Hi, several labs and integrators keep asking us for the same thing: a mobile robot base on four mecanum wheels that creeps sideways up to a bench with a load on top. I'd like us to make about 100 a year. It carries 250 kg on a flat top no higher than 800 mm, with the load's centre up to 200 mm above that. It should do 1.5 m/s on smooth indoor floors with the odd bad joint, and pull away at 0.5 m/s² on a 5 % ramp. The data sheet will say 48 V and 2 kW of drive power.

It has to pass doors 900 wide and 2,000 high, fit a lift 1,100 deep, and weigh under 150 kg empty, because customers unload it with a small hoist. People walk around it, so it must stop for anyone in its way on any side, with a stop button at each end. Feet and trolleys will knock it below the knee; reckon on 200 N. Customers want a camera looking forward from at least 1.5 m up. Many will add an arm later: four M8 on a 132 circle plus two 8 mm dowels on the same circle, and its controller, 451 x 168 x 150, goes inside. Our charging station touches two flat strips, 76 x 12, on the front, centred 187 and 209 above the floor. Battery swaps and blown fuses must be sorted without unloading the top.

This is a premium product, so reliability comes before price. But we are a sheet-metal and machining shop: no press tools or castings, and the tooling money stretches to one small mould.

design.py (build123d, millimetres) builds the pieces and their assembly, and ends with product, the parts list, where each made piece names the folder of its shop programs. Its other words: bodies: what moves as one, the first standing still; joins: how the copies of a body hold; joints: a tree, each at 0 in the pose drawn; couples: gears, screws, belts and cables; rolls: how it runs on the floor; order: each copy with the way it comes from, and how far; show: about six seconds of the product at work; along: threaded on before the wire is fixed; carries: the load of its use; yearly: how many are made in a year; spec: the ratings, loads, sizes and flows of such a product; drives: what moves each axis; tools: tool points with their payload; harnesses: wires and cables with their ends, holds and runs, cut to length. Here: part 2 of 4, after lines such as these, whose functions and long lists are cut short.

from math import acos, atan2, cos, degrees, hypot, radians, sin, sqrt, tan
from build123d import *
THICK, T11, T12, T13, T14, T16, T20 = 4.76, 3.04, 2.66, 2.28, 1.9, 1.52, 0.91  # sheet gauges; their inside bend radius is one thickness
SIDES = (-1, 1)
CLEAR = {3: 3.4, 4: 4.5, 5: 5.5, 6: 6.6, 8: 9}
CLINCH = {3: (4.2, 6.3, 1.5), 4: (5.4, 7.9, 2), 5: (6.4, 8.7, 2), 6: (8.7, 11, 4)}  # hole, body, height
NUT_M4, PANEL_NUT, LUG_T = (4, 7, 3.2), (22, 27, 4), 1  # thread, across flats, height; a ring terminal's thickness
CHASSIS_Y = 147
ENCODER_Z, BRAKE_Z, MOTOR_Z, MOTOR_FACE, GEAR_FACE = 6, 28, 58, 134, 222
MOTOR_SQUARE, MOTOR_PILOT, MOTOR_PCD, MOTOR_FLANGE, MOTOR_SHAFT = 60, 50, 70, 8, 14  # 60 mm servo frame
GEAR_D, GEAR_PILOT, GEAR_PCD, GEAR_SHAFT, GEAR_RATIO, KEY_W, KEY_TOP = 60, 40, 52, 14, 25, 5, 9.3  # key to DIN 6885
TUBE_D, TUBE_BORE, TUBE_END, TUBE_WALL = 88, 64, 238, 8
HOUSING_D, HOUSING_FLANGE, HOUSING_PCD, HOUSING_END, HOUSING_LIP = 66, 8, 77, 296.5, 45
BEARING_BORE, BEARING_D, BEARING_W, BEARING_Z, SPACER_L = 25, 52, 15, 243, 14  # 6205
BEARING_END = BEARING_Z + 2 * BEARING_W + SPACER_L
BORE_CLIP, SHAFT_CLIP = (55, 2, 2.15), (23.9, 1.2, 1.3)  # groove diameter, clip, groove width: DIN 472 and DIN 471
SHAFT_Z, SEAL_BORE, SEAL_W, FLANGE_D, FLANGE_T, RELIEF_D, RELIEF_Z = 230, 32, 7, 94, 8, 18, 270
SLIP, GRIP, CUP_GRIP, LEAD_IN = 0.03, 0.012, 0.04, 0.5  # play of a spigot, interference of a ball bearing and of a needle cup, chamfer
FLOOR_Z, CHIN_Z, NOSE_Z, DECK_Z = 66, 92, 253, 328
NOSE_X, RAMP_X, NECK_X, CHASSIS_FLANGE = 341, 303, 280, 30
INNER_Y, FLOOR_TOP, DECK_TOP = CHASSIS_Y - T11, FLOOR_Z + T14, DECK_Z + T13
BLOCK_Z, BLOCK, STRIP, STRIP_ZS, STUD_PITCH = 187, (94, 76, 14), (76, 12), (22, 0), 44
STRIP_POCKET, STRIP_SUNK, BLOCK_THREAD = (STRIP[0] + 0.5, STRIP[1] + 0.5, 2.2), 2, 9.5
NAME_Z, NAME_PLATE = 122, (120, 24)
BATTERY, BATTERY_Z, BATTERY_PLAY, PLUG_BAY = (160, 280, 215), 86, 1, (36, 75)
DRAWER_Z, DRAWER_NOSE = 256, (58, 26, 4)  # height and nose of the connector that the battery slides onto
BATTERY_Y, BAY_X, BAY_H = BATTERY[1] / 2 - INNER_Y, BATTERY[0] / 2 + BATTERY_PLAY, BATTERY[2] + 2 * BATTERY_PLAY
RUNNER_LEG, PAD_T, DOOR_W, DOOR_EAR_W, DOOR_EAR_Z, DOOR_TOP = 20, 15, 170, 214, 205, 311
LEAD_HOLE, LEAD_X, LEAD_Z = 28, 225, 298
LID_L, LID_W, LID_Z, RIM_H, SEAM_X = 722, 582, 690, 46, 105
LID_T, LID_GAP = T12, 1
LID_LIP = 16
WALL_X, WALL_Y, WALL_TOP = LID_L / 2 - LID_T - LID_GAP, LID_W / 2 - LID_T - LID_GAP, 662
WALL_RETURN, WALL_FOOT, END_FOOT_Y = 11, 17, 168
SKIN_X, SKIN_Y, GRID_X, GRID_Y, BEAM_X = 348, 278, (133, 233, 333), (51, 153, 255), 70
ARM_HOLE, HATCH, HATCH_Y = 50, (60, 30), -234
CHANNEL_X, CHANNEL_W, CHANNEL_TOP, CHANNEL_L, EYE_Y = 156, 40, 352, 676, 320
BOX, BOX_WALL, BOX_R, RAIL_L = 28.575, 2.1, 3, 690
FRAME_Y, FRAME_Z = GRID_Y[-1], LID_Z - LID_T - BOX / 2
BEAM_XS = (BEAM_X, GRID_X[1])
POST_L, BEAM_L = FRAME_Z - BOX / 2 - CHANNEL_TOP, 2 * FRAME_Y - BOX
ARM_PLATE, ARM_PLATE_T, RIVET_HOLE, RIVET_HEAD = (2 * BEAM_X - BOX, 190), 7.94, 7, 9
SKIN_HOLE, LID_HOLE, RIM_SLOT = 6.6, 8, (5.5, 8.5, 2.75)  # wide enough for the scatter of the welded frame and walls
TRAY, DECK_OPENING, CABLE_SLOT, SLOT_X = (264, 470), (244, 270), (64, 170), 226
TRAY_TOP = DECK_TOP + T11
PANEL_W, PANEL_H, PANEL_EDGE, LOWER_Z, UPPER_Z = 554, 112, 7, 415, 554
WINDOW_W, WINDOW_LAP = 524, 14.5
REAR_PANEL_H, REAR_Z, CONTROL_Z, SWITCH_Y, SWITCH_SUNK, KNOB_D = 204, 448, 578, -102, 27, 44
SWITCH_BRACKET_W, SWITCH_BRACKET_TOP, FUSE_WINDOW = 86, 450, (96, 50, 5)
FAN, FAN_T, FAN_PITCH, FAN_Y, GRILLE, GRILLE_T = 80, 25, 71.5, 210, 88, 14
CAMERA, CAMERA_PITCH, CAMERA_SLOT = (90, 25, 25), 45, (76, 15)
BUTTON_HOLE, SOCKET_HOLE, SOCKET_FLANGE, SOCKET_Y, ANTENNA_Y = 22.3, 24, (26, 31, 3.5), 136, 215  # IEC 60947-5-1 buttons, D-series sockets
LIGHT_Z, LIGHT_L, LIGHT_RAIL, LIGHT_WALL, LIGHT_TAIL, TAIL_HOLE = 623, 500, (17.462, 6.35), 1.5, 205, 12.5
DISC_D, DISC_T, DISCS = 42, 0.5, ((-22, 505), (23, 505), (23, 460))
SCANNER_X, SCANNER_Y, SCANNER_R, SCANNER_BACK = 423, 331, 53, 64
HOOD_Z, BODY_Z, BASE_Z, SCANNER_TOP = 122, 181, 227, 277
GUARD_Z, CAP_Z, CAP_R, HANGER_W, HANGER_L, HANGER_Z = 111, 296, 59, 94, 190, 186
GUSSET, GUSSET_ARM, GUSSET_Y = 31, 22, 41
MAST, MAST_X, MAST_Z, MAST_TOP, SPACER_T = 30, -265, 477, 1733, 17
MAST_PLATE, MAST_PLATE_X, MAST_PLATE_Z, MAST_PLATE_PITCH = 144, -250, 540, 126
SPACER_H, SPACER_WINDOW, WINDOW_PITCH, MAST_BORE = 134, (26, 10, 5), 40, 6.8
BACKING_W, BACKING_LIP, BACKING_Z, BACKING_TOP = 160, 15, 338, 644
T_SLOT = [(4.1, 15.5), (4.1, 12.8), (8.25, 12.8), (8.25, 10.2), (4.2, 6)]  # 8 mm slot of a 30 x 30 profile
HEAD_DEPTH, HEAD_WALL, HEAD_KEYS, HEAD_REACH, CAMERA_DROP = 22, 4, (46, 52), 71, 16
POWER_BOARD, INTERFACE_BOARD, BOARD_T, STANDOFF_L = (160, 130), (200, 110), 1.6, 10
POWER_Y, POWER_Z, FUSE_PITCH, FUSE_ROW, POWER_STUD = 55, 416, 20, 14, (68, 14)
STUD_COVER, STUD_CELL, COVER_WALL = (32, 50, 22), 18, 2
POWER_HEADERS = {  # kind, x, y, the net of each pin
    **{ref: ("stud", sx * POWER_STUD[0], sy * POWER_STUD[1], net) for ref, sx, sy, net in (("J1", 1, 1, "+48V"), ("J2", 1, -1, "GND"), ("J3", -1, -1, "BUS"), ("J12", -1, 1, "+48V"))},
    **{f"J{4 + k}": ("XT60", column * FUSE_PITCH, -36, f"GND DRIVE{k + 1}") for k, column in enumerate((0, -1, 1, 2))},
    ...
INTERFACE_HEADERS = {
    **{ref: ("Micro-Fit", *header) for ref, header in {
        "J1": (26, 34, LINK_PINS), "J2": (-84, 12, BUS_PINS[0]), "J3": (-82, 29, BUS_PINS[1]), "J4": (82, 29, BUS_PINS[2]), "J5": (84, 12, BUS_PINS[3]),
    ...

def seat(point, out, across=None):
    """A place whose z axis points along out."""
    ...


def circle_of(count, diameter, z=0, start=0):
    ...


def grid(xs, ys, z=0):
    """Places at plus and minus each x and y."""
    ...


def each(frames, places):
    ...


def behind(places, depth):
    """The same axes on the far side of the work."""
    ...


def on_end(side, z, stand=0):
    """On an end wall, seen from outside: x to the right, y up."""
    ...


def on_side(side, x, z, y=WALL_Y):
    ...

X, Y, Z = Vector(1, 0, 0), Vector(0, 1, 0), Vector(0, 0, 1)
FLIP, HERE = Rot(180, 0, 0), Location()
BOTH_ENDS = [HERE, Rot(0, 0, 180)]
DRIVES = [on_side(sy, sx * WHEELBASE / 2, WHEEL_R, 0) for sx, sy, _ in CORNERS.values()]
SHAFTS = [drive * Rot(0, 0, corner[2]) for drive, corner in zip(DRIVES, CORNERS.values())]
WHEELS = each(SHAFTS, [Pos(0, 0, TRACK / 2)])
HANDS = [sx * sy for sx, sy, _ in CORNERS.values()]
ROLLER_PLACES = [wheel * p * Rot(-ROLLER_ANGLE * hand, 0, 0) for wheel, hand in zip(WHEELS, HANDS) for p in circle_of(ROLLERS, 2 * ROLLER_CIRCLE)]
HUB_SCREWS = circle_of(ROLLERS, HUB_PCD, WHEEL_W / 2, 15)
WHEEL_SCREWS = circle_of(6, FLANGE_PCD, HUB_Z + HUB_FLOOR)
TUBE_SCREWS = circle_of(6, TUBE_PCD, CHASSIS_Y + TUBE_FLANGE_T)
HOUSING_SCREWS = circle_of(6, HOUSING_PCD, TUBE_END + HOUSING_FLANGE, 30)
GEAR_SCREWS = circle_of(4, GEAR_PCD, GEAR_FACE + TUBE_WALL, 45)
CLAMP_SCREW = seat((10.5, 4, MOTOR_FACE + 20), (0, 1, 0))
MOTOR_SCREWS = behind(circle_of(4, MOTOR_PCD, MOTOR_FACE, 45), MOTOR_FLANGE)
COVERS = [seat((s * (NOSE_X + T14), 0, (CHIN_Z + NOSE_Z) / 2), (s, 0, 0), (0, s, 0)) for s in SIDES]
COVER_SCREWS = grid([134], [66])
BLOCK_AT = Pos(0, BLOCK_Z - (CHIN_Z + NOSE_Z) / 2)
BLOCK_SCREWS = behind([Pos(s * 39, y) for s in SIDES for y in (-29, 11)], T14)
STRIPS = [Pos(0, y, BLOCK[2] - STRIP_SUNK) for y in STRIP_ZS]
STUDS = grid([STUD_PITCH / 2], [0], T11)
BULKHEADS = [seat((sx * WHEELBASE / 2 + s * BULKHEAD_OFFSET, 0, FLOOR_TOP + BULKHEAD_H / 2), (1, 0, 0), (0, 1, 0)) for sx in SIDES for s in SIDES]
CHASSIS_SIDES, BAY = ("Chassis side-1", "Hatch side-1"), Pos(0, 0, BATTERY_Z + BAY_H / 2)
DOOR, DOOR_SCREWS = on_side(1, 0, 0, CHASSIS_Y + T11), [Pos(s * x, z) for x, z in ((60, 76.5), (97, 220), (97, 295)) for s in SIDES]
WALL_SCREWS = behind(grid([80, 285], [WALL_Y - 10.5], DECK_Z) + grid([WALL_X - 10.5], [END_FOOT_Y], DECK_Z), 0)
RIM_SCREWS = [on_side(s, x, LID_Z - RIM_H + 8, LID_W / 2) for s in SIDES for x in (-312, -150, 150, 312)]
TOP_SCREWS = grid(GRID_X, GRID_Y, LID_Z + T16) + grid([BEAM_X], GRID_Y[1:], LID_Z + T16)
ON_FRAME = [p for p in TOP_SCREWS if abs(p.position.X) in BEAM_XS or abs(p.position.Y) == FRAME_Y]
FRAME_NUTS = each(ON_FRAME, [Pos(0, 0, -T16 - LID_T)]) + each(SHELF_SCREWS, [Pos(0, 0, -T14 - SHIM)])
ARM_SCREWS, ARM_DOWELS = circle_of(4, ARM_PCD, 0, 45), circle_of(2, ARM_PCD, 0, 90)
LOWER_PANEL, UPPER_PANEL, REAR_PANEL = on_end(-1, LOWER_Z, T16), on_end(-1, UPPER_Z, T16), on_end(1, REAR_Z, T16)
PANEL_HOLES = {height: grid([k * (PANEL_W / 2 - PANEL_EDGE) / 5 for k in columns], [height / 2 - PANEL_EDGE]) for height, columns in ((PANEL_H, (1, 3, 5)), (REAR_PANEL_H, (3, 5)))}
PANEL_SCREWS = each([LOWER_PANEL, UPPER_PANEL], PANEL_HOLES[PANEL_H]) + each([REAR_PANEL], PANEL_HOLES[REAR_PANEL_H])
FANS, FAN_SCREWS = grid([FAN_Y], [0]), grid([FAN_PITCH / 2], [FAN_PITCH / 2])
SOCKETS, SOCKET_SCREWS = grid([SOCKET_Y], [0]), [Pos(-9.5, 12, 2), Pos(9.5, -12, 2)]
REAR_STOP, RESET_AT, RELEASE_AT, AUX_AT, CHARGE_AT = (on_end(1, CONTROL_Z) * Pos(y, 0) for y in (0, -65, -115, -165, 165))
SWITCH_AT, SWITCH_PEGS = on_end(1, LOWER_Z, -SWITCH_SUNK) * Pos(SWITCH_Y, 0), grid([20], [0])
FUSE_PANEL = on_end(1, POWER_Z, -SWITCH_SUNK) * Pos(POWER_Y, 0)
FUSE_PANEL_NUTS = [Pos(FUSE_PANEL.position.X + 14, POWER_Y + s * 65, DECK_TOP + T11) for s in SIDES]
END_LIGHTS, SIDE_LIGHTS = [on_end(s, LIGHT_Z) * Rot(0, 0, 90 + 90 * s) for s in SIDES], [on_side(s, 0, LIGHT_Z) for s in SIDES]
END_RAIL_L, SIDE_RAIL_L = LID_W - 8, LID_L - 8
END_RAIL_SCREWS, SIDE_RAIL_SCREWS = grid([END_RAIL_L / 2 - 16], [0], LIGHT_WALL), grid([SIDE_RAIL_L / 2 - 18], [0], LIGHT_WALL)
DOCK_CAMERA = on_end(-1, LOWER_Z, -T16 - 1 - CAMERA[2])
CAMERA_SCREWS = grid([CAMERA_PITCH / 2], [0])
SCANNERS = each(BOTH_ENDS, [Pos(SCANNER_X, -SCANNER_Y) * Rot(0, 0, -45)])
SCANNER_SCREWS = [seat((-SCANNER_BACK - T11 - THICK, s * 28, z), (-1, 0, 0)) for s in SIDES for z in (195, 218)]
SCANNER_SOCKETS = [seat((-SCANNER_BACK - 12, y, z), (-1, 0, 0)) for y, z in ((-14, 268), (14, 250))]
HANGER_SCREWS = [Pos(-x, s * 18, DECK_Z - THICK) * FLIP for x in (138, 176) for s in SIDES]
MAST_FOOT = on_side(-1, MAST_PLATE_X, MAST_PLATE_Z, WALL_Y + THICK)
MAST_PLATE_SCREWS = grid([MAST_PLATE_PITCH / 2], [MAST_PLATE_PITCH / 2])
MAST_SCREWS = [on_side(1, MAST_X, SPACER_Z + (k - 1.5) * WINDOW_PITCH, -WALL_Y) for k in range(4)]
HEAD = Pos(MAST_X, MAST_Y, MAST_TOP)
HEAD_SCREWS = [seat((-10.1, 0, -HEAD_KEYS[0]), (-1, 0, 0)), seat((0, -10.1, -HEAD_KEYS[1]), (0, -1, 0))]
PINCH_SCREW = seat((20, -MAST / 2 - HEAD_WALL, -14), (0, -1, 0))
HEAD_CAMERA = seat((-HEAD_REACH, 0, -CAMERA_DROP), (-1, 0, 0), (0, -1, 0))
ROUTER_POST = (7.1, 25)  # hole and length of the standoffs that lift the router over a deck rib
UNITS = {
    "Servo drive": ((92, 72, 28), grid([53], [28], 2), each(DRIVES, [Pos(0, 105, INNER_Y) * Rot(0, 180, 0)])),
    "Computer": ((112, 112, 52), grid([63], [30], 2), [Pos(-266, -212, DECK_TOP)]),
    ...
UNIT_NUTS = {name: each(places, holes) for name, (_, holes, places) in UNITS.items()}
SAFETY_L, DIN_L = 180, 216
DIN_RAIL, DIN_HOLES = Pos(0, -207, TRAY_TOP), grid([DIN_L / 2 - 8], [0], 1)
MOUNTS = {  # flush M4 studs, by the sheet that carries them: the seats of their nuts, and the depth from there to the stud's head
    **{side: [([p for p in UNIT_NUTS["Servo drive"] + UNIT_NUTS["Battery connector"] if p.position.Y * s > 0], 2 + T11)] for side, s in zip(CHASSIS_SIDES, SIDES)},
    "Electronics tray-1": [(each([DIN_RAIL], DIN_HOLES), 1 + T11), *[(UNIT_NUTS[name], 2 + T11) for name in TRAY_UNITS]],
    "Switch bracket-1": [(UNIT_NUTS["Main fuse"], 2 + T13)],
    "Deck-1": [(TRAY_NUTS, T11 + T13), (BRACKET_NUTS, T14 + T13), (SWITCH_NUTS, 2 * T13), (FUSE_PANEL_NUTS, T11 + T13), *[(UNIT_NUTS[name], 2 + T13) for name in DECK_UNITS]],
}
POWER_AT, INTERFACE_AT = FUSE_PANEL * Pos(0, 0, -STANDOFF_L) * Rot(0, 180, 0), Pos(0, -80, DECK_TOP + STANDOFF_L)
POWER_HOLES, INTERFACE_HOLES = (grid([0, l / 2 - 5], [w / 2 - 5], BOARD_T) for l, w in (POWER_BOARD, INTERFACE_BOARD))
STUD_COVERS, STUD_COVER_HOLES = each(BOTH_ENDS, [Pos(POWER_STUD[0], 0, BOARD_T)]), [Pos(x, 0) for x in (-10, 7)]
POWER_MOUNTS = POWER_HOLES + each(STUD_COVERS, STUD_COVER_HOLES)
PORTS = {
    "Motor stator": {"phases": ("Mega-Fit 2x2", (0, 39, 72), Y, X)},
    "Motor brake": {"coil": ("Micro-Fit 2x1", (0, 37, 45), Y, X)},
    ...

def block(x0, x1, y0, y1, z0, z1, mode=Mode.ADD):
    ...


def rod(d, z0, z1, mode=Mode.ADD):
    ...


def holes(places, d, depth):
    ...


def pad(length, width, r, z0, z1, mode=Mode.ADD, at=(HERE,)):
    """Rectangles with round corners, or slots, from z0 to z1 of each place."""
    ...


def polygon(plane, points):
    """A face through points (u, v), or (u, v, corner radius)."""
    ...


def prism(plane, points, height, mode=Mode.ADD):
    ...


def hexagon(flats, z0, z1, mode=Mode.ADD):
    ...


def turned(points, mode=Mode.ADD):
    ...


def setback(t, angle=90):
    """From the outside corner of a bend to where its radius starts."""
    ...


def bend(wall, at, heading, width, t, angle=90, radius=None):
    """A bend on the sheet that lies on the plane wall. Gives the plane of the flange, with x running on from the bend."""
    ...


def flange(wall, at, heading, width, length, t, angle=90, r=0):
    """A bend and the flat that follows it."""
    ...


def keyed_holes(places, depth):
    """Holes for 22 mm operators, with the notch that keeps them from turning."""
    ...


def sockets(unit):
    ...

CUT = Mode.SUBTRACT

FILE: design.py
def make_fuse_panel():  # holds the power board upright behind the rear door, and hides all of it but the blade fuses
    face, drop = Plane(FUSE_PANEL).offset(-T11), POWER_Z - DECK_TOP - setback(T11)
    half, top = (size / 2 + 3 for size in POWER_BOARD)
    with BuildPart() as panel:
        prism(face, [(-half, -drop), (half, -drop), (half, top, 5), (-half, top, 5)], T11)
        flange(face, (0, -drop), -90, 2 * half, 18, T11, 90, 4)
        pad(*FUSE_WINDOW, -T11, 0, CUT, [FUSE_PANEL])
        holes(each([POWER_AT], POWER_MOUNTS), CLINCH[3][0], STANDOFF_L + BOARD_T)
        holes(FUSE_PANEL_NUTS, CLEAR[4], T11)
    return panel.part


def make_stud_cover():  # a closed cell for each of two studs of the power board, with a slot for its lead
    long, wide, high = STUD_COVER
    cells = grid([0], [POWER_STUD[1]])
    with BuildPart() as cover:
        pad(long, wide, 3, 0, high)
        pad(long - 2 * COVER_WALL, STUD_CELL, 1, 0, high - COVER_WALL, CUT, cells)
        with Locations(*cells):
            block(0, long, -5, 5, 0, high - COVER_WALL, CUT)
        holes(at_station(STUD_COVER_HOLES, high), CLEAR[3], high)
        holes(at_station(STUD_COVER_HOLES, high), 7, high - COVER_WALL)
    return cover.part


def bare_board(size, mounts, headers):
    with BuildPart() as board:
        block(-size[0] / 2, size[0] / 2, -size[1] / 2, size[1] / 2, 0, BOARD_T)
        holes(mounts, 3.2, BOARD_T)
        for kind, x, y, nets in headers.values():
            if kind == "Mega-Fit":
                pegs = {2: 6.17, 4: 8.02}[len(nets.split())]
                holes([Pos(x + s * pegs, y - 3.175, BOARD_T) for s in SIDES], 3, BOARD_T)
    return board.part


def make_power_board():
    return bare_board(POWER_BOARD, POWER_MOUNTS, POWER_HEADERS)


def make_interface_board():
    return bare_board(INTERFACE_BOARD, INTERFACE_HOLES, INTERFACE_HEADERS)


# ---------------------------------------------------------------- enclosure
def light_holes(light, screws):
    holes(each([light], screws), CLINCH[3][0], LIGHT_WALL + T16)
    holes([light * Pos(LIGHT_TAIL, 0)], 14, T16)


def socket_holes(places):
    holes(places, SOCKET_HOLE, T16)
    holes(each(places, SOCKET_SCREWS), CLEAR[3], 2 + T16)


def end_wall(side, panels, panel_height):
    height, half = WALL_TOP - DECK_TOP, WALL_Y - setback(T16)
    face = Plane(on_end(side, DECK_TOP + height / 2, -T16))
    with BuildPart() as wall:
        block(side * WALL_X, side * (WALL_X - T16), -half, half, DECK_TOP, WALL_TOP)
        for s in SIDES:
            flange(face, (s * half, 0), 90 - 90 * s, height, WALL_RETURN - setback(T16), T16, -90)
            block(0, side * LID_L, s * END_FOOT_Y - 22, s * END_FOOT_Y + 22, DECK_TOP, DECK_TOP + setback(T16), CUT)
            flange(face, (s * END_FOOT_Y * side, setback(T16) - height / 2), -90, 40, WALL_FOOT - setback(T16), T16, -90)  # holds up the deck's corner
        holes(WALL_SCREWS, CLINCH[4][0], T13 + T16)
        pad(WINDOW_W, panel_height - 2 * WINDOW_LAP, 4, -2 * T16, 0, CUT, panels)
        holes(PANEL_SCREWS, CLINCH[3][0], 2 * T16)
        if side > 0:
            keyed_holes([REAR_STOP, RESET_AT, RELEASE_AT], T16)
            socket_holes([AUX_AT, CHARGE_AT])
        light_holes(END_LIGHTS[side > 0], END_RAIL_SCREWS)
    return wall.part


def make_front_wall():
    return end_wall(-1, [LOWER_PANEL, UPPER_PANEL], PANEL_H)


def make_rear_wall():
    return end_wall(1, [REAR_PANEL], REAR_PANEL_H)


def side_wall(side):
    half, foot = WALL_X - WALL_RETURN, DECK_TOP + setback(T16)
    face, gap = Plane(on_side(side, 0, 0, WALL_Y - T16)), CHANNEL_W / 2 + 2
    with BuildPart() as wall:
        block(-half, half, side * WALL_Y, side * (WALL_Y - T16), foot, WALL_TOP)
        for a, b in ((4 - half, -CHANNEL_X - gap), (gap - CHANNEL_X, CHANNEL_X - gap), (CHANNEL_X + gap, half - 4)):
            flange(face, ((a + b) / 2, foot), -90, b - a, WALL_FOOT - setback(T16), T16, -90)
        for s in SIDES:
            block(s * CHANNEL_X - gap, s * CHANNEL_X + gap, 0, side * LID_W, foot, CHANNEL_TOP + 2, CUT)
            block(s * (half - 4), s * (half - 2.4), 0, side * LID_W, foot, foot + 1, CUT)
        holes(WALL_SCREWS, CLINCH[4][0], T13 + T16)
        holes(RIM_SCREWS, CLINCH[4][0], LID_T + LID_GAP + T16)
        light_holes(on_side(side, 0, LIGHT_Z), SIDE_RAIL_SCREWS)
        if side < 0:
            holes(each([MAST_FOOT], MAST_PLATE_SCREWS), CLEAR[5], THICK + T16)
            holes(behind(MAST_SCREWS, 0), 13, T16)
    return wall.part


def make_left_wall():
    return side_wall(-1)


def make_right_wall():
    return side_wall(1)


def arm_openings(z0, z1):
    rod(ARM_HOLE, z0, z1, CUT)
    pad(*HATCH, 4, z0, z1, CUT, [Pos(0, HATCH_Y)])


def lid(side):
    """A tray from the seam to one end, with a stiffening lip along the seam."""
    under, turn = Plane.XY.offset(LID_Z - LID_T), setback(LID_T)
    seam, end, half = SEAM_X + side * 0.5, side * (LID_L / 2 - turn), LID_W / 2 - turn
    lip, relief = BEAM_L / 2 - 6, 1
    edge = [(seam + side * turn, lip), (seam + side * (turn + relief), lip), (seam + side * (turn + relief), lip + 3), (seam, lip + 3), (seam, half),
            (end - side * relief, half), (end - side * relief, half - relief), (end, half - relief)]
    with BuildPart() as tray:
        prism(under, edge + [(x, -y) for x, y in reversed(edge)], LID_T)
        rim = bend(under, (end, 0), 90 - 90 * side, 2 * (half - relief), LID_T, -90)
        wings = [(0, half - relief), (relief, half - relief), (relief, LID_W / 2 - LID_T - 0.2), (RIM_H - turn, LID_W / 2 - LID_T - 0.2)]
        prism(rim, wings + [(x, -y) for x, y in reversed(wings)], LID_T)
        for s in SIDES:
            flange(under, ((seam + end - side * relief) / 2, s * half), 90 * s, abs(end - seam) - relief, RIM_H - turn, LID_T, -90)
            block(end - side * relief, side * (LID_L / 2 - LID_T), s * LID_W / 2, s * (LID_W / 2 - LID_T), LID_Z - RIM_H, LID_Z - turn - relief)
        flange(under, (seam + side * turn, 0), 90 + 90 * side, 2 * lip, LID_LIP, LID_T, -90, 3)
        holes(TOP_SCREWS, CLINCH[5][0], T16 + LID_T)
        holes(ON_FRAME, LID_HOLE, T16 + LID_T)
        pad(*RIM_SLOT, -LID_T, 0, CUT, RIM_SCREWS)
        if side < 0:
            arm_openings(LID_Z - LID_T, LID_Z)
            holes(each([Pos(0, 0, LID_Z)], ARM_SCREWS + ARM_DOWELS), CLEAR[8] + 2, LID_T)
    return tray.part


def make_front_lid():
    return lid(-1)


def make_rear_lid():
    return lid(1)


def make_end_skin():
    with BuildPart() as skin:
        pad(SKIN_X - SEAM_X - 0.5, 2 * SKIN_Y, 3, LID_Z, LID_Z + T16, at=[Pos((SKIN_X + SEAM_X + 0.5) / 2, 0)])
        holes(TOP_SCREWS, SKIN_HOLE, T16)
    return skin.part


def make_middle_skin():
    with BuildPart() as skin:
        pad(2 * SEAM_X - 1, 2 * SKIN_Y, 3, LID_Z, LID_Z + T16)
        holes(TOP_SCREWS, SKIN_HOLE, T16)
        arm_openings(LID_Z, LID_Z + T16)
    return skin.part


def panel_blank(height=PANEL_H):
    pad(PANEL_W, height, 4, -T16, 0)
    holes(PANEL_HOLES[height], CLEAR[3], T16)


def make_upper_panel():
    with BuildPart() as panel:
        panel_blank()
        keyed_holes([HERE], T16)
        holes([Pos(-ANTENNA_Y, 0)], BUTTON_HOLE, T16)
    return panel.part


def make_lower_panel():
    with BuildPart() as panel:
        panel_blank()
        holes(FANS, FAN - 4, T16)
        holes(each(FANS, FAN_SCREWS), CLEAR[4], T16)
        socket_holes(SOCKETS)
        pad(*CAMERA_SLOT, 5, -T16, 0, CUT)
    return panel.part


def make_rear_panel():  # service door without leads: every fuse that can blow stands right behind it
    with BuildPart() as panel:
        panel_blank(REAR_PANEL_H)
        holes([Pos(SWITCH_Y, LOWER_Z - REAR_Z)], KNOB_D + 3, T16)
    return panel.part


def light_rail(length, screws):
    wide, high = LIGHT_RAIL
    with BuildPart() as rail:
        block(-length / 2, length / 2, -wide / 2, wide / 2, 0, high)
        block(-length / 2, length / 2, LIGHT_WALL - wide / 2, wide / 2 - LIGHT_WALL, LIGHT_WALL, high, CUT)
        holes(screws, CLEAR[3], LIGHT_WALL)
        holes([Pos(LIGHT_TAIL, 0, LIGHT_WALL)], TAIL_HOLE, LIGHT_WALL)
    return rail.part


def make_end_light_rail():
    return light_rail(END_RAIL_L, END_RAIL_SCREWS)


def make_side_light_rail():
    return light_rail(SIDE_RAIL_L, SIDE_RAIL_SCREWS)


def make_marker_disc():
    with BuildPart() as disc:
        rod(DISC_D, 0, DISC_T)
    return disc.part


# ---------------------------------------------------------------- scanner brackets
def scanner_openings():
    holes(SCANNER_SCREWS, CLEAR[5], T11 + THICK)
    pad(50, 44, 6, 0, T11 + THICK, CUT, [seat((-SCANNER_BACK, 0, 257), -X, Y)])


def make_scanner_guard():
    back, half, turn = Plane.YZ.offset(-SCANNER_BACK - T11), HANGER_W / 2 - 4, setback(T11)
    reach = SCANNER_BACK - T11
    with BuildPart() as guard:
        block(-SCANNER_BACK - T11, -SCANNER_BACK, -half, half, GUARD_Z + turn, CAP_Z - turn)
        for z, heading, r in ((CAP_Z - turn, 90, CAP_R), (GUARD_Z + turn, -90, SCANNER_R + 1)):
            leaf = bend(back, (0, z), heading, 2 * half, T11)
            with BuildSketch(leaf) as cap:
                with BuildLine():
                    Polyline((reach, r), (14, r - 2), (2, half), (0, half), (0, -half), (2, -half), (14, 2 - r), (reach, -r))
                    ThreePointArc((reach, -r), (reach + r, 0), (reach, r))
                make_face()
            extrude(cap.sketch, T11, dir=leaf.z_dir)
        scanner_openings()
    return guard.part


def make_scanner_hanger():
    web, turn = Plane.YZ.offset(-SCANNER_BACK - T11 - THICK), setback(THICK)
    half, top = HANGER_W / 2, DECK_Z - turn
    with BuildPart() as hanger:
        prism(web, [(half, HANGER_Z, 6), (half, top), (-half, top), (-half, HANGER_Z, 6)], THICK)
        flange(web, (0, top), 90, HANGER_W, HANGER_L - SCANNER_BACK - T11 - turn, THICK, -90, 4)
        scanner_openings()
        holes(HANGER_SCREWS, CLEAR[6], THICK)
    return hanger.part


def make_hanger_gusset():  # welded behind the hanger's web and under its flange
    web, top, low = -SCANNER_BACK - T11 - THICK, DECK_Z - THICK, HANGER_Z + 20
    with BuildPart() as gusset:
        prism(Plane.XZ.offset(-T11 / 2), [(web, low), (web - 12, low), (web - GUSSET, (low + top) / 2), (web - GUSSET, top - GUSSET_ARM, 10), (45 - HANGER_L, top - GUSSET_ARM),
                                          (5 - HANGER_L, top - 8), (5 - HANGER_L, top), (web - 6, top), (web, top - 6)], T11)
    return gusset.part


# ---------------------------------------------------------------- mast
def mast_outline():
    side = [(MAST / 2, MAST / 2 - 1.5), (MAST / 2 - 0.4, MAST / 2 - 0.4), (MAST / 2 - 1.5, MAST / 2), (T_SLOT[0][0], MAST / 2), *T_SLOT[1:]]
    side += [(-x, y) for x, y in reversed(side[3:])]
    return [(p.X, p.Y) for k in range(4) for p in (Vector(x, y).rotate(Axis.Z, 90 * k) for x, y in side)]


def make_mast():
    with BuildPart() as mast:
        prism(Plane.XY.offset(MAST_Z - MAST_TOP), mast_outline(), MAST_TOP - MAST_Z)
        rod(MAST_BORE, MAST_Z - MAST_TOP, 0, CUT)
        holes(HEAD_SCREWS, 4, 18)
    return mast.part


def make_mast_spacer():
    with BuildPart() as spacer:
        pad(MAST, SPACER_H, 1, 0, SPACER_T)
        pad(*SPACER_WINDOW, -MAST / 2, MAST / 2, CUT, [seat((0, k * WINDOW_PITCH, SPACER_T / 2), X, Y) for k in (-1, 0, 1)])
        holes(grid([0], [WINDOW_PITCH / 2, 1.5 * WINDOW_PITCH], SPACER_T), CLEAR[6], SPACER_T)
    return spacer.part


def make_mast_plate():
    with BuildPart() as plate:
        pad(MAST_PLATE, MAST_PLATE, 4, -THICK, 0)
        holes(MAST_PLATE_SCREWS, CLEAR[5], THICK)
        holes(each([MAST_FOOT.inverse()], MAST_SCREWS), CLEAR[6], THICK)
    return plate.part


def make_mast_backing():  # a channel that leads a push on the mast to the deck and the lid
    web, half, step = Plane(on_side(-1, MAST_PLATE_X, 0, WALL_Y - T16 - T11)), BACKING_W / 2 - setback(T11), CHANNEL_TOP + 4
    with BuildPart() as backing:
        prism(web, [(-half, BACKING_Z), (half - 6, BACKING_Z), (half - 6, step), (half, step), (half, BACKING_TOP), (-half, BACKING_TOP)], T11)
        for s, low in zip(SIDES, (BACKING_Z, step)):
            flange(web, (s * half, (low + BACKING_TOP) / 2), 90 - 90 * s, BACKING_TOP - low, BACKING_LIP - setback(T11), T11, -90, 3)
        holes(each([MAST_FOOT], MAST_PLATE_SCREWS), CLINCH[5][0], THICK + T16 + T11)
        holes(behind(MAST_SCREWS, 0), 13, T16 + T11)
    return backing.part


def make_mast_head():
    outside, low = MAST + 2 * HEAD_WALL, -HEAD_DEPTH
    with BuildPart() as head:
        pad(outside + 8, outside, 4, low, 6, at=[Pos(4, 0)])
        block(-HEAD_REACH, 0, -14, 14, low, 0)
        pad(62, HEAD_DEPTH + 2, 4, -5, 0, at=[HEAD_CAMERA * Pos(0, 4)])
        block(8 - HEAD_REACH, -outside / 2 - 2, -10, 10, low + 3, 0, CUT)
        pad(MAST + 0.5, MAST + 0.5, 1, low, 0, CUT)
        for key in HEAD_SCREWS:
            with Locations((key.position.X * 0.8, key.position.Y * 0.8, 0)):
                Box(*((4, 7.6) if key.position.X else (7.6, 4)), 6 - key.position.Z, align=(Align.CENTER, Align.CENTER, Align.MAX))
        holes(HEAD_SCREWS, 4.3, 7)
        block(3, outside, -3.5, 3.5, low, 6, CUT)  # clamping slit; the camera lead leaves through it
        holes([PINCH_SCREW], CLEAR[4], outside)
        holes(each([HEAD_CAMERA], CAMERA_SCREWS), CLEAR[3], 5)
    return head.part


# ---------------------------------------------------------------- standard parts
def cap_screw(d, length):
    head, key = {3: (5.5, 2.5), 4: (7, 3), 5: (8.5, 4), 6: (10, 5), 8: (13, 6)}[d]
    with BuildPart() as screw:
        turned([(0, -length), (d, -length, 0.1 * d), (d, 0), (head, 0), (head, d, 0.1 * d), (0, d)])
        hexagon(key, 0.45 * d, d, CUT)
    return screw.part


def button_screw(d, length, collar=0):
    head, key = {3: (5.7, 2), 4: (7.6, 2.5), 5: (9.5, 3), 6: (10.5, 4), 8: (14, 5)}[d]
    with BuildPart() as screw:
        with BuildSketch(Plane.XZ):
            with BuildLine():
                Polyline((0.62 * key, 0.55 * d), (0, 0.55 * d), (0, -length), (0.4 * d, -length), (d / 2, 0.1 * d - length), (d / 2, 0), (head / 2, 0), (head / 2, 0.08 * d))
                RadiusArc((0.62 * key, 0.55 * d), (head / 2, 0.08 * d), 0.6 * head)
            make_face()
        revolve(axis=Axis.Z)
        if collar:
            rod(collar, 0, 0.2 * d)
        hexagon(key, 0.22 * d, d, CUT)
    return screw.part


def lock_nut(d):
    flats, height, collar = {4: (7, 3.2, 5), 5: (8, 4.7, 6.2), 6: (10, 5.2, 7), 8: (13, 6.8, 9.2)}[d]
    with BuildPart() as nut:
        hexagon(flats, 0, height)
        turned([(0, height), (0.94 * flats, height), (0.8 * flats, collar), (0, collar)])
        rod(d, 0, collar, CUT)
    return nut.part


def clinch_nut(d):
    shank, body, height = CLINCH[d]
    with BuildPart() as nut:
        turned([(d, -0.9), (shank, -0.9), (shank, 0), (body, 0), (body, height), (d, height)])
    return nut.part


def make_rivet_nut():  # as set
    with BuildPart() as nut:
        turned([(5.3, 0), (RIVET_HEAD, 0), (RIVET_HOLE, -1), (RIVET_HOLE, -BOX_WALL), (RIVET_HEAD, -BOX_WALL), (RIVET_HOLE, -BOX_WALL - 1.5), (RIVET_HOLE, -10), (5, -10), (5, -2.5), (5.3, -2.5)])
    return nut.part

def plain_nut(d, flats, height):
    with BuildPart() as nut:
        hexagon(flats, 0, height)
        rod(d, 0, height, CUT)
    return nut.part


def clinch_stud(length):
    with BuildPart() as stud:
        turned([(0, 0), (4, 0), (4, length, 0.45), (0, length)])
    return stud.part


def circlip(bore, outside, thickness):
    with BuildPart() as clip:
        turned([(bore, 0), (outside, 0), (outside, thickness), (bore, thickness)])
        block(0, outside, -outside / 14, outside / 14, 0, thickness, CUT)
    return clip.part


def make_lip_seal():
    with BuildPart() as seal:
        turned([(BEARING_D, 0, 0.4), (BEARING_D, SEAL_W), (SEAL_BORE + 2, SEAL_W), (SEAL_BORE, 2), (SEAL_BORE, 1), (SEAL_BORE + 4, 1), (SEAL_BORE + 5, 4), (BEARING_D - 4, 4), (BEARING_D - 4, 0)])
    return seal.part


def make_key():
    with BuildPart() as key:
        pad(25, KEY_W, KEY_W / 2, 4, 4 + KEY_W, at=[seat((0, 0, GEAR_FACE + 20.5), X, Z)])
    return key.part


def make_lifting_eye():  # DIN 580 M8
    with BuildPart() as eye:
        turned([(0, -13), (8, -13, 0.6), (8, 0), (20, 0), (20, 3), (14, 6), (0, 6)])
        with Locations(seat((0, 0, 18.5), X, Z)):
            Torus(14, 4)
    return eye.part


def make_grommet():
    with BuildPart() as grommet:
        turned([(11.5, 2, 1.5), (30.4, 2, 1), (30.4, 0), (LEAD_HOLE, 0), (LEAD_HOLE, -T11), (30.4, -T11), (30.4, -T11 - 2, 1), (11.5, -T11 - 2, 1.5)])
    return grommet.part


def make_battery_pad():
    with BuildPart() as foam:
        block(-60, 60, -15, 15, -PAD_T, 0)
    return foam.part


def make_edge_trim():
    wide, long = CABLE_SLOT
    with BuildPart() as trim:
        pad(wide + 6, long + 6, 23, -1.5, 0)
        pad(wide, long, 20, 0, T13)
        pad(wide + 6, long + 6, 23, T13, T13 + 1.5)
        pad(wide - 3, long - 3, 18.5, -1.5, T13 + 1.5, CUT)
    return trim.part


def make_slot_nut():
    with BuildPart() as nut:
        prism(Plane.XZ.offset(-7), [(-8, 0), (-3.9, 0), (-3.9, 1.5), (3.9, 1.5), (3.9, 0), (8, 0), (8, -2.3), (5.5, -5), (-5.5, -5), (-8, -2.3)], 14)
        rod(6, -5, 1.5, CUT)
    return nut.part


def make_slot_cover():
    half = [(15.6, 5), (15, 5), (15, 4.1), (12.8, 4.1), (12.8, 4.5), (12, 4), (12, 3.3), (14.8, 3.3)]
    with BuildPart() as cover:
        prism(Plane.XY.offset(MAST_Z - MAST_TOP), half + [(x, -y) for x, y in reversed(half)], MAST_TOP - MAST_Z - HEAD_DEPTH - 1)
    return cover.part


def make_din_rail():  # EN 60715, 35 x 7.5
    half = [(13.5, 0), (13.5, 6.5), (17.5, 6.5), (17.5, 7.5), (12.5, 7.5), (12.5, 1)]
    with BuildPart() as rail:
        prism(Plane.YZ.offset(-DIN_L / 2), half + [(-y, z) for y, z in reversed(half)], DIN_L)
        holes(DIN_HOLES, CLEAR[4], 1)
    return rail.part


# ---------------------------------------------------------------- motor and gearbox, drawn at their stations
def motor_square(z0, z1):
    a, b = MOTOR_SQUARE / 2, MOTOR_SQUARE / 2 - 4
    prism(Plane.XY.offset(z0), [(a, -b), (a, b), (b, a), (-b, a), (-a, b), (-a, -b), (-b, -a), (b, -a)], z1 - z0)


def make_motor_stator():
    with BuildPart() as stator:
        rod(MOTOR_SQUARE - 1, MOTOR_Z, MOTOR_FACE)
        motor_square(MOTOR_FACE - MOTOR_FLANGE, MOTOR_FACE)
        rod(MOTOR_PILOT - SLIP, MOTOR_FACE, MOTOR_FACE + 3)
        rod(31, MOTOR_Z + 10, MOTOR_FACE - 12, CUT)
        rod(MOTOR_SHAFT + 0.06, MOTOR_Z, MOTOR_FACE + 3, CUT)
        holes(MOTOR_SCREWS, CLEAR[5], MOTOR_FLANGE)
        sockets("Motor stator")
    return stator.part


def make_motor_rotor():
    """Shaft with its magnets, brake disc and code disc."""
    with BuildPart() as rotor:
        turned([(0, ENCODER_Z + 6), (MOTOR_SHAFT, ENCODER_Z + 6), (MOTOR_SHAFT, MOTOR_FACE + 30, LEAD_IN), (0, MOTOR_FACE + 30)])
        rod(30, MOTOR_Z + 10.1, MOTOR_FACE - 12.1)
        rod(46, BRAKE_Z + 21, BRAKE_Z + 25)
        rod(38, ENCODER_Z + 12, ENCODER_Z + 13)
    return rotor.part


def make_motor_brake():
    with BuildPart() as brake:
        rod(MOTOR_SQUARE - 2, BRAKE_Z, MOTOR_Z)
        rod(48, BRAKE_Z + 20.8, BRAKE_Z + 25.2, CUT)
        rod(MOTOR_SHAFT + 4, BRAKE_Z, MOTOR_Z, CUT)
        sockets("Motor brake")
    return brake.part


def make_motor_encoder():
    with BuildPart() as encoder:
        turned([(0, ENCODER_Z), (MOTOR_SQUARE - 2, ENCODER_Z, 2), (MOTOR_SQUARE - 2, BRAKE_Z), (44, BRAKE_Z), (44, ENCODER_Z + 4), (0, ENCODER_Z + 4)])
        sockets("Motor encoder")
    return encoder.part


def make_gearbox_case():
    with BuildPart() as case:
        motor_square(MOTOR_FACE, MOTOR_FACE + 10)
        rod(GEAR_D - 0.2, MOTOR_FACE, GEAR_FACE)
        turned([(0, GEAR_FACE), (GEAR_PILOT - SLIP, GEAR_FACE), (GEAR_PILOT - SLIP, GEAR_FACE + 3, 0.3), (0, GEAR_FACE + 3)])
        rod(MOTOR_PILOT, MOTOR_FACE, MOTOR_FACE + 3.5, CUT)
        rod(32.06, MOTOR_FACE, MOTOR_FACE + 34, CUT)
        rod(48, MOTOR_FACE + 34, GEAR_FACE - 18, CUT)
        rod(17.06, GEAR_FACE - 18, GEAR_FACE + 3, CUT)
        holes(behind([CLAMP_SCREW], 0), 9, GEAR_D)
        holes(MOTOR_SCREWS, 5, MOTOR_FLANGE + 10)
        holes(GEAR_SCREWS, 5, TUBE_WALL + 10)
    return case.part


def make_gearbox_sun():
    """Clamping hub and first sun wheel."""
    with BuildPart() as sun:
        rod(32, MOTOR_FACE + 5, MOTOR_FACE + 34.1)
        rod(38, MOTOR_FACE + 34.1, MOTOR_FACE + 37)
        rod(11, MOTOR_FACE + 37, MOTOR_FACE + 50)
        rod(MOTOR_SHAFT, MOTOR_FACE + 5, MOTOR_FACE + 31, CUT)
        block(0, 16, -0.6, 0.6, MOTOR_FACE + 5, MOTOR_FACE + 31, CUT)
        holes(behind([CLAMP_SCREW], 0), 7.5, 14)
        holes([CLAMP_SCREW], CLEAR[4], 4)
        holes([CLAMP_SCREW], 4, 20)
    return sun.part


def make_gearbox_carrier():
    key = make_key()
    with BuildPart() as carrier:
        rod(46, MOTOR_FACE + 37.1, GEAR_FACE - 18.1)
        rod(17, GEAR_FACE - 18.1, GEAR_FACE + 5)
        rod(22, GEAR_FACE + 3.1, GEAR_FACE + 5)
        turned([(0, GEAR_FACE), (GEAR_SHAFT - SLIP, GEAR_FACE), (GEAR_SHAFT - SLIP, GEAR_FACE + 35, LEAD_IN), (0, GEAR_FACE + 35)])
        rod(11.4, MOTOR_FACE + 37, MOTOR_FACE + 50.5, CUT)
        add(key, mode=CUT)
    return carrier.part


# ---------------------------------------------------------------- electrical units
CONTACTOR_STUDS, FUSE_STUDS, SWITCH_STUDS = grid([12], [0], 54), grid([15], [0], 16), behind(grid([0], [13]), T13 + 36)


def terminal_studs(places):
    with Locations(*places):
        rod(11, -3, 0)
        rod(5, 0, 9)


def terminal_boot(twin):
    """Pushed over a terminal nut, it covers the stud and the lug, whose lead leaves along x; a twin boot lets a thin lead out at the back"""
    with BuildPart() as boot:
        turned([(0, 0), (17, 0), (17, 12, 1.5), (0, 12)])
        block(-13 * twin, 18, -6.5, 6.5, 0, 11)
        rod(12, 0, 3.5, CUT)
        hexagon(8, 0, 10, CUT)
        block(5.5, 18, -5, 5, 0, 9.5, CUT)
        block(0, 18, -5, 5, 0, 3.5, CUT)
        if twin:
            block(-13, 0, -2.5, 2.5, 0, 5, CUT)
    return boot.part


def unit(name):
    (length, width, height), mounts, _ = UNITS[name]
    with BuildPart() as case:
        pad(length + 26, width, 3, 0, 2)
        pad(length, width, 16 if name == "Contactor" else 3, 2, height)
        holes(mounts, CLEAR[4], 2)
        if name == "Computer" or name.startswith("Converter"):
            with Locations(*grid(range(12, length // 2 - 3, 7), [0], height)):
                Box(3.5, width, 8, mode=CUT)
        if name in PORTS:
            sockets(name)
        if name == "Battery connector":
            pad(*DRAWER_NOSE, height, height + 18)
            chamfer(case.faces().sort_by(Axis.Z)[-1].edges(), 3)
        if name in ("Contactor", "Main fuse"):
            terminal_studs(CONTACTOR_STUDS if name == "Contactor" else FUSE_STUDS)
    return case.part


def make_battery():  # it has no leads: its inner end slides onto the battery connector and stops on the wall; its grip lies behind the hatch
    (wide, _, high), end = BATTERY, BATTERY[1] / 2
    mouth = seat((0, PLUG_BAY[0] - end, DRAWER_Z - BATTERY_Z), -Y, X)
    with BuildPart() as battery:
        block(-wide / 2, wide / 2, -end, end, 0, high)
        chamfer(battery.edges(), 3)
        block(-wide, wide, -end, PLUG_BAY[0] - end, high - PLUG_BAY[1], high, CUT)
        pad(*DRAWER_NOSE, -18, 0, CUT, [mouth])
        block(-50, 50, end - 28, end, 60, 88, CUT)
        block(-50, 50, end - 28, end - 8, 88, 104, CUT)
    return battery.part


def make_safety_controller():
    half = SAFETY_L / 2
    with BuildPart() as case:
        block(-half, half, -28, 36, 4, 44)
        block(-half, half, -22, 14, 44, 60)
        block(-half, half, -17.5, 17.5, 6.5, 7.5, CUT)
        block(-half, half, -16.9, 16.9, 4, 6.5, CUT)
        sockets("Safety controller")
    return case.part


def make_camera():
    long, high, deep = CAMERA
    with BuildPart() as camera:
        pad(long, high, 11, 0, deep)
        fillet(camera.faces().sort_by(Axis.Z)[0].edges(), 3)
        pad(long - 4, high - 4, 9, deep - 1, deep, CUT)
        holes(behind(CAMERA_SCREWS, 0), 3, 5)
        sockets("Camera")
    return camera.part


def make_camera_glass():
    long, high, deep = CAMERA
    with BuildPart() as glass:
        pad(long - 4, high - 4, 9, deep - 1, deep)
        holes([Pos(x, 0, deep) for x in (-31, -11, 17, 31)], 9, 0.5)
    return glass.part


def scanner_drum(back, z0, z1, r=SCANNER_R):
    prism(Plane.XY.offset(z0), [(-back, -r, 8), (r, -r, r - 1), (r, r, r - 1), (-back, r, 8)], z1 - z0)


def make_scanner_base():
    with BuildPart() as base:
        scanner_drum(SCANNER_BACK - 12, BASE_Z, SCANNER_TOP)
        chamfer(base.faces().sort_by(Axis.Z)[-1].edges(), 2)
        holes([Pos(x, s * y, SCANNER_TOP) for x, y in ((36, 36), (-42, SCANNER_R - 2)) for s in SIDES], 9, 9)
    return base.part


def make_scanner_body():
    with BuildPart() as body:
        scanner_drum(SCANNER_BACK, BODY_Z, BASE_Z)
        chamfer(body.faces().sort_by(Axis.Z)[0].edges(), 3)
        block(-SCANNER_BACK, 12 - SCANNER_BACK, -40, 40, BASE_Z, SCANNER_TOP)  # system plug
        with Locations(*SCANNER_SOCKETS):
            rod(15, -12, 0)  # M12 sockets
        holes(SCANNER_SOCKETS, 12, 9)
        block(SCANNER_R - 4, SCANNER_R, -17, 17, BODY_Z + 11, BASE_Z - 9, CUT)  # display
        for s in SIDES:
            pad(16, 28, 2, -2, 2, CUT, [Rot(0, 0, s * 42) * seat((SCANNER_R, 0, (BODY_Z + BASE_Z) / 2), X, Y)])  # keys and lamps
            holes([seat((x, s * SCANNER_R, z), Y * s) for x, z in ((0, 203), (-43, 203), (0, 217), (-30, 217))], 8, 3)
        holes(SCANNER_SCREWS, 5, T11 + THICK + 9)
    return body.part


def make_scanner_hood():
    with BuildPart() as hood:
        revolve(polygon(Plane.XZ, [(0, BODY_Z), (38, BODY_Z), (47, HOOD_Z + 22, 30), (47, HOOD_Z, 6), (0, HOOD_Z)]), Axis.Z)
    return hood.part


def make_fan():
    with BuildPart() as fan:
        pad(FAN, FAN, 4, 0, FAN_T)
        rod(FAN - 4, 0, FAN_T, CUT)
        rod(32, 2, FAN_T)
        with Locations(*circle_of(4, 54, FAN_T - 1, 45)):
            Box(26, 4, 2)
        with Locations(*each(circle_of(7, 50, 11), [Rot(40, 0, 0)])):
            Box(22, 18, 1.2)
        holes(each([Pos(0, 0, FAN_T)], FAN_SCREWS), CLEAR[4], FAN_T)
    return fan.part


def make_fan_grille():
    with BuildPart() as grille:
        pad(GRILLE, GRILLE, 6, 0, GRILLE_T)
        chamfer(grille.faces().sort_by(Axis.Z)[-1].edges(), 1.5)
        rod(FAN - 2, 0, GRILLE_T - 2.5, CUT)
        with BuildSketch(Plane.XY.offset(GRILLE_T)):
            for r in (38, 29.5, 21, 12.5):
                Circle(r)
                Circle(r - 6, mode=CUT)
            Rectangle(FAN, 3, rotation=45, mode=CUT)
            Rectangle(FAN, 3, rotation=-45, mode=CUT)
        extrude(amount=-2.5, mode=CUT)
        holes(each([Pos(0, 0, GRILLE_T)], FAN_SCREWS), CLEAR[4], GRILLE_T)
        holes(each([Pos(0, 0, GRILLE_T)], FAN_SCREWS), 8.5, 3)
    return grille.part


def panel_socket(name):
    with BuildPart() as socket:
        pad(*SOCKET_FLANGE, 0, 2)
        rod(SOCKET_HOLE - 0.4, -28, 0)
        holes(SOCKET_SCREWS, CLEAR[3], 2)
        sockets(name)
    return socket.part


def power_socket(poles):  # XLR, IEC 61076-2-103
    with BuildPart() as socket:
        pad(*SOCKET_FLANGE, 0, 2)
        rod(SOCKET_HOLE - 0.4, -22, 0)
        turned([(15.6, -14), (19.2, -14), (19.2, 2), (15.6, 2)], CUT)
        holes(circle_of(poles, 8, 2), 2.4, 12)
        holes(SOCKET_SCREWS, CLEAR[3], 2)
    return socket.part


def make_socket_cap():  # grips the flange of a D-series socket
    with BuildPart() as cap:
        pad(29, 34, 5, 0, 5.5)
        chamfer(cap.faces().sort_by(Axis.Z)[-1].edges(), 0.8)
        pad(*SOCKET_FLANGE, 0, 4, CUT)
    return cap.part


def make_socket_plate():
    with BuildPart() as plate:
        pad(28, 33, 3.5, 0, 4)
        rod(SOCKET_HOLE, 0, 4, CUT)
        holes(behind(SOCKET_SCREWS, 2), 3, 4)
    return plate.part


def operator_key():
    block(-1.5, 1.5, 10, 12.7, 0.2 - T16, 1)


def make_stop_collar():
    with BuildPart() as collar:
        rod(48, 0, 1)
        keyed_holes([Pos(0, 0, 1)], 1)
    return collar.part


def make_stop_button():
    with BuildPart() as button:
        revolve(polygon(Plane.XZ, [(0, -12), (11, -12), (11, 1), (14, 1), (14, 8), (10, 9), (10, 15), (15.5, 16), (15.5, 25, 4), (0, 27)]), Axis.Z)
        operator_key()
    return button.part


def push_button():
    with BuildPart() as button:
        turned([(0, -12), (22, -12), (22, 0), (29, 0), (29, 8, 1.5), (22, 8), (22, 10, 1), (0, 10)])
        operator_key()
    return button.part


def make_release_lock():  # its key springs back, and comes out only at off; drawn without the key
    with BuildPart() as lock:
        turned([(0, -12), (22, -12), (22, 0), (29, 0), (29, 8, 1.5), (18, 8), (18, 14, 1), (0, 14)])
        block(-1, 1, -4, 4, -4, 14, CUT)
        operator_key()
    return lock.part


def make_switch_knob():
    with BuildPart() as knob:
        turned([(0, 12), (20, 12), (20, 24), (KNOB_D, 24), (KNOB_D, 31, 1), (0, 31)])
        pad(12, 40, 4, 30, 46)
        rod(7, 30, 46, CUT)
        block(-3.05, 3.05, -3.05, 3.05, 12, 24, CUT)
        rod(CLEAR[3], 24, 30, CUT)
    return knob.part


def make_switch_spindle():  # with its cam
    with BuildPart() as spindle:
        turned([(0, -24), (30, -24), (30, -10), (10, -10), (10, 12), (0, 12)])
        block(-3, 3, -3, 3, 12, 24)
        rod(3, 17, 24, CUT)
    return spindle.part


def make_main_switch():
    with BuildPart() as body:
        pad(50, 50, 4, -T13 - 36, -T13)
        rod(22, -T13, 10)
        with Locations(*SWITCH_PEGS):
            rod(5, -T13, -0.2)
        turned([(0, -24.1), (30.2, -24.1), (30.2, -9.9), (10.1, -9.9), (10.1, 10), (0, 10)], CUT)
        terminal_studs(SWITCH_STUDS)
    return body.part


def switch_block(width, height, depth):
    """The ring nut and contacts behind a 22 mm operator"""
    with BuildPart() as body:
        pad(width, height, 4, -T16 - depth, -T16)
        rod(22, -14, -T16, CUT)
    return body.part


def make_antenna():
    with BuildPart() as antenna:
        turned([(0, 5), (37, 5, 2), (37, 0), (22, 0), (22, -12), (0, -12)])
    return antenna.part


def make_round_plug():
    grip = T16 + LID_T
    with BuildPart() as plug:
        turned([(0, 1), (ARM_HOLE + 4, 1, 0.5), (ARM_HOLE + 4, 0), (ARM_HOLE, 0), (ARM_HOLE, -grip), (ARM_HOLE + 1.6, -grip), (ARM_HOLE - 1, -8), (ARM_HOLE - 4, -8), (ARM_HOLE - 4, -1), (0, -1)])
    return plug.part


def make_oblong_plug():
    (long, wide), grip = HATCH, T16 + LID_T
    with BuildPart() as plug:
        pad(long + 4, wide + 4, 6, 0, 1)
        pad(long, wide, 4, -grip, 0)
        block(-long / 2 - 0.8, long / 2 + 0.8, -5, 5, -grip - 2, -grip)
        pad(long - 5, wide - 5, 2, -grip - 2, -1, CUT)
    return plug.part


def make_light_strip():
    with BuildPart() as strip:
        block(-LIGHT_L / 2, LIGHT_L / 2, -7, 7, 0, 6.5)
        with Locations((0, 0, 6.5)), GridLocations(LIGHT_L / 30, 0, 30, 1):
            Box(10, 11, 0.6)
        sockets("Light strip")
    return strip.part


def make_tie_mount():
    with BuildPart() as mount:
        pad(16, 16, 2, 0, 1.2)
        block(-4, 4, -3, 3, 1.2, 4.2)
        block(-2.2, 2.2, -3, 3, 1.2, 3, CUT)
    return mount.part


def make_scanner_plug():  # M12, IEC 61076-2-101
    with BuildPart() as plug:
        turned([(0, -8), (12, -8), (12, 0), (15, 0, 0.5), (15, 12, 0.5), (13, 12), (13, 28), (8, 38), (0, 38)])
    return plug.part


def make_usb_plug():
    with BuildPart() as plug:
        block(-8.1, 8.1, -4.1, 4.1, -12, 14)
        turned([(0, 14), (7.5, 14), (6, 20), (0, 20)])
        block(-6.1, 6.1, -0.7, 0.7, -12, 0, CUT)
    return plug.part


# ---------------------------------------------------------------- where each copy stands
def at_station(frames, *zs):
    return each(frames, [Pos(0, 0, z) for z in zs])


def roller_ends(z):
    return at_station(each(ROLLER_PLACES, [HERE, FLIP]), z)


def wheels_of(hand):
    return [wheel for wheel, h in zip(WHEELS, HANDS) if h == hand]


LIGHT_SCREWS = each(END_LIGHTS, END_RAIL_SCREWS) + each(SIDE_LIGHTS, SIDE_RAIL_SCREWS)
BEAMS = each(grid(BEAM_XS, [0], FRAME_Z), [Rot(0, 0, 90)])
CONTACT_BLOCK = COVERS[0] * BLOCK_AT
CONTACT_STUDS = each([CONTACT_BLOCK], each(STRIPS, STUDS))
FAN_PLACES, SOCKET_PLACES, CAMERAS = each([LOWER_PANEL], FANS), each([LOWER_PANEL], SOCKETS), [DOCK_CAMERA, HEAD * HEAD_CAMERA]
CONTACT_NUTS = behind(CONTACT_STUDS, BLOCK[2] - STRIP_SUNK + T11)
TERMINALS = {  # the unit, and its stud with x along the heavy lead
    name: (copy, seat((frame * stud).position, up, way)) for name, copy, frame, stud, up, way in (
        *[(name, f"Contactor-{k // 2 + 1}", UNITS["Contactor"][2][k // 2], CONTACTOR_STUDS[k % 2], Z, -Y) for k, name in enumerate(("second in", "second out", "first in", "first out"))],
        ("fuse out", "Main fuse-1", UNITS["Main fuse"][2][0], FUSE_STUDS[0], Z, -Y), ("fuse in", "Main fuse-1", UNITS["Main fuse"][2][0], FUSE_STUDS[1], Z, -X),
        ("switch in", "Main switch-1", SWITCH_AT, SWITCH_STUDS[0], -X, -Y), ("switch out", "Main switch-1", SWITCH_AT, SWITCH_STUDS[1], -X, Y))}
POWER_STUDS = [stud for _, stud in TERMINALS.values()]
ALL_SOCKETS = [*SOCKET_PLACES, AUX_AT, CHARGE_AT]
MOUNTED = [(sheet, place, depth) for sheet, rows in MOUNTS.items() for seats, depth in rows for place in seats]
TIES = {  # cable tie mounts, each with the piece it sticks to; the cable runs along its x
    **{f"{end} {name}": (f"Cross channel-{k + 1}", Pos(SIDES[k] * CHANNEL_X, 22 * lane, CHANNEL_TOP)) for k, (end, lanes) in enumerate((
        ("front", {"charge": 4, "right supply": 3, "left supply": 2, "imu": 1, "brakes": 0, "scanner": -1, "right bus": -2, "left bus": -3, "computer": -4, "panel": -5}),
        ("rear", {"converter 24": 7, "converter 12": 6, "resistor": 5, "charge": 4, "right supply": 3, "left supply": 2, "link": 0.6, "brakes": -0.4,
                  "scanner": -1.2, "right bus": -2, "left bus": -3, "coils": -4.5, "panel": -5.5})))
       for name, lane in lanes.items()},
    **{f"{side} post {k + 1}": (post, seat((-s * (CHANNEL_X + BOX / 2), s * FRAME_Y, z), -X * s, Z))
       for side, s, post in (("left", -1, "Frame post-2"), ("right", 1, "Frame post-3")) for k, z in enumerate((430, 560))},
    "neck": ("Chassis nose-2", seat((T14 - NECK_X, 60, 280), X, Z)), "chassis": ("Chassis side-1", seat((0, -INNER_Y, 313.5), Y, X)),
    **{f"bay {name}": ("Chassis side-1", seat((s * (BAY_X + 24), -INNER_Y, DRAWER_Z + dz), Y, X)) for name, s, dz in (("power", 1, 10), ("charge", 1, -14), ("gauge", -1, 12))},
    **{name: ("Deck-1", seat((CHANNEL_X, y, DECK_Z), -Z, X)) for name, y in (("battery", -50), ("pack", 20))},
    **{name: ("Rear wall-1", seat((WALL_X - T16, y, 552), -X, Y)) for name, y in (("controls", -205), ("socket", 90))},
    "left wall": ("Left wall-1", seat((315, T16 - WALL_Y, 500), Y, Z)), "rear deck": ("Deck-1", Pos(278, -186, DECK_TOP) * Rot(0, 0, -45)),
    "front deck": ("Deck-1", Pos(-322, -110, DECK_TOP)), **{f"coils {k + 1}": ("Deck-1", seat((274, y, DECK_TOP), Z, Y)) for k, y in enumerate((-45, 110))},
    "tray 1": ("Electronics tray-1", Pos(-70, 23, TRAY_TOP)), "tray 2": ("Electronics tray-1", seat((-114, 120, TRAY_TOP), Z, Y)),
    "corner": ("Left wall-1", on_side(-1, -337, 352) * Rot(0, 0, 15)),
}
PLACES = {
    "Tie mount": [place for _, place in TIES.values()], "Scanner plug": each(SCANNERS, SCANNER_SOCKETS), "USB plug": at_station(SOCKET_PLACES[1:], 3), "Clamp screw": each(DRIVES, [CLAMP_SCREW]),
    "Hatch side": BOTH_ENDS[1:], "Chassis nose": BOTH_ENDS, "Axle pad": DRIVES, "Arm plate": [Pos(0, 0, LID_Z - LID_T)], "Rivet nut": FRAME_NUTS,
    "Chassis bulkhead": BULKHEADS, "Battery runner": each(each([BAY], each(BOTH_ENDS, [HERE, FLIP])), [Pos(BAY_X, 0, -BAY_H / 2)]),
    "Battery hatch": [DOOR], "Hatch screw": each([DOOR], DOOR_SCREWS), "Hatch nut": behind(each([DOOR], DOOR_SCREWS), 2 * T11),
    "Mounting nut": [place for _, place, _ in MOUNTED], "Mounting stud": [place * Pos(0, 0, -depth) for _, place, depth in MOUNTED],
    "Terminal nut": at_station(POWER_STUDS[:2], 2 * LUG_T) + at_station(POWER_STUDS[2:], LUG_T), "Twin boot": POWER_STUDS[:2], "Terminal boot": POWER_STUDS[2:],
    "Stud cover": each([POWER_AT], STUD_COVERS), "Stud cover screw": at_station(each([POWER_AT], each(STUD_COVERS, STUD_COVER_HOLES)), COVER_WALL),
    "Router screw": UNIT_NUTS["Router"], "Router standoff": at_station(UNIT_NUTS["Router"], -2 - ROUTER_POST[1]),
    "Cover nut": behind(each(COVERS, COVER_SCREWS), 2 * T14), "Cover screw": each(COVERS, COVER_SCREWS),
    "Front cover": COVERS[:1], "Rear cover": COVERS[1:], "Name plate": [CONTACT_BLOCK * Pos(0, NAME_Z - BLOCK_Z)],
    "Contact block": [CONTACT_BLOCK], "Contact strip": each([CONTACT_BLOCK], STRIPS), "Contact stud": behind(CONTACT_STUDS, 0),
    "Contact nut": CONTACT_NUTS, "Lug nut": at_station(CONTACT_NUTS[::2], NUT_M4[2] + LUG_T), "Block screw": each([CONTACT_BLOCK], BLOCK_SCREWS),
    "Grommet": each(BOTH_ENDS, [on_side(-1, LEAD_X, LEAD_Z, CHASSIS_Y)]),
    "Battery": [Pos(0, BATTERY_Y, BATTERY_Z)], "Battery pad": [DOOR * Pos(0, BATTERY_Z + z, -T11) for z in (35, 120)],
    **{name: DRIVES for name in ("Axle tube", "Bearing housing", "Gearbox case", "Gearbox sun", "Motor stator", "Motor rotor", "Motor brake", "Motor encoder")},
    **{name: SHAFTS for name in ("Gearbox carrier", "Key", "Wheel shaft")},
    "Tube screw": each(DRIVES, TUBE_SCREWS), "Gearbox screw": each(DRIVES, GEAR_SCREWS), "Motor screw": each(DRIVES, MOTOR_SCREWS), "Housing screw": each(DRIVES, HOUSING_SCREWS),
    **{name: at_station(DRIVES, BEARING_Z, BEARING_END - BEARING_W) for name in ("Bearing inner ring", "Bearing outer ring")},
    **{name: at_station(DRIVES, BEARING_Z + BEARING_W) for name in ("Inner spacer", "Outer spacer")},
    "Bore circlip": at_station(DRIVES, BEARING_END), "Shaft circlip": at_station(DRIVES, BEARING_Z - SHAFT_CLIP[1]), "Lip seal": at_station(DRIVES, HOUSING_END - SEAL_W),
    "Wheel hub": WHEELS, "Wheel screw": each(SHAFTS, WHEEL_SCREWS), "Hub screw": each(WHEELS, each([HERE, FLIP], HUB_SCREWS)),
    "Outer plate right": wheels_of(1), "Outer plate left": wheels_of(-1), "Inner plate right": each(wheels_of(1), [FLIP]), "Inner plate left": each(wheels_of(-1), [FLIP]),
    **{name: ROLLER_PLACES for name in ("Roller core", "Roller tread", "Roller axle")},
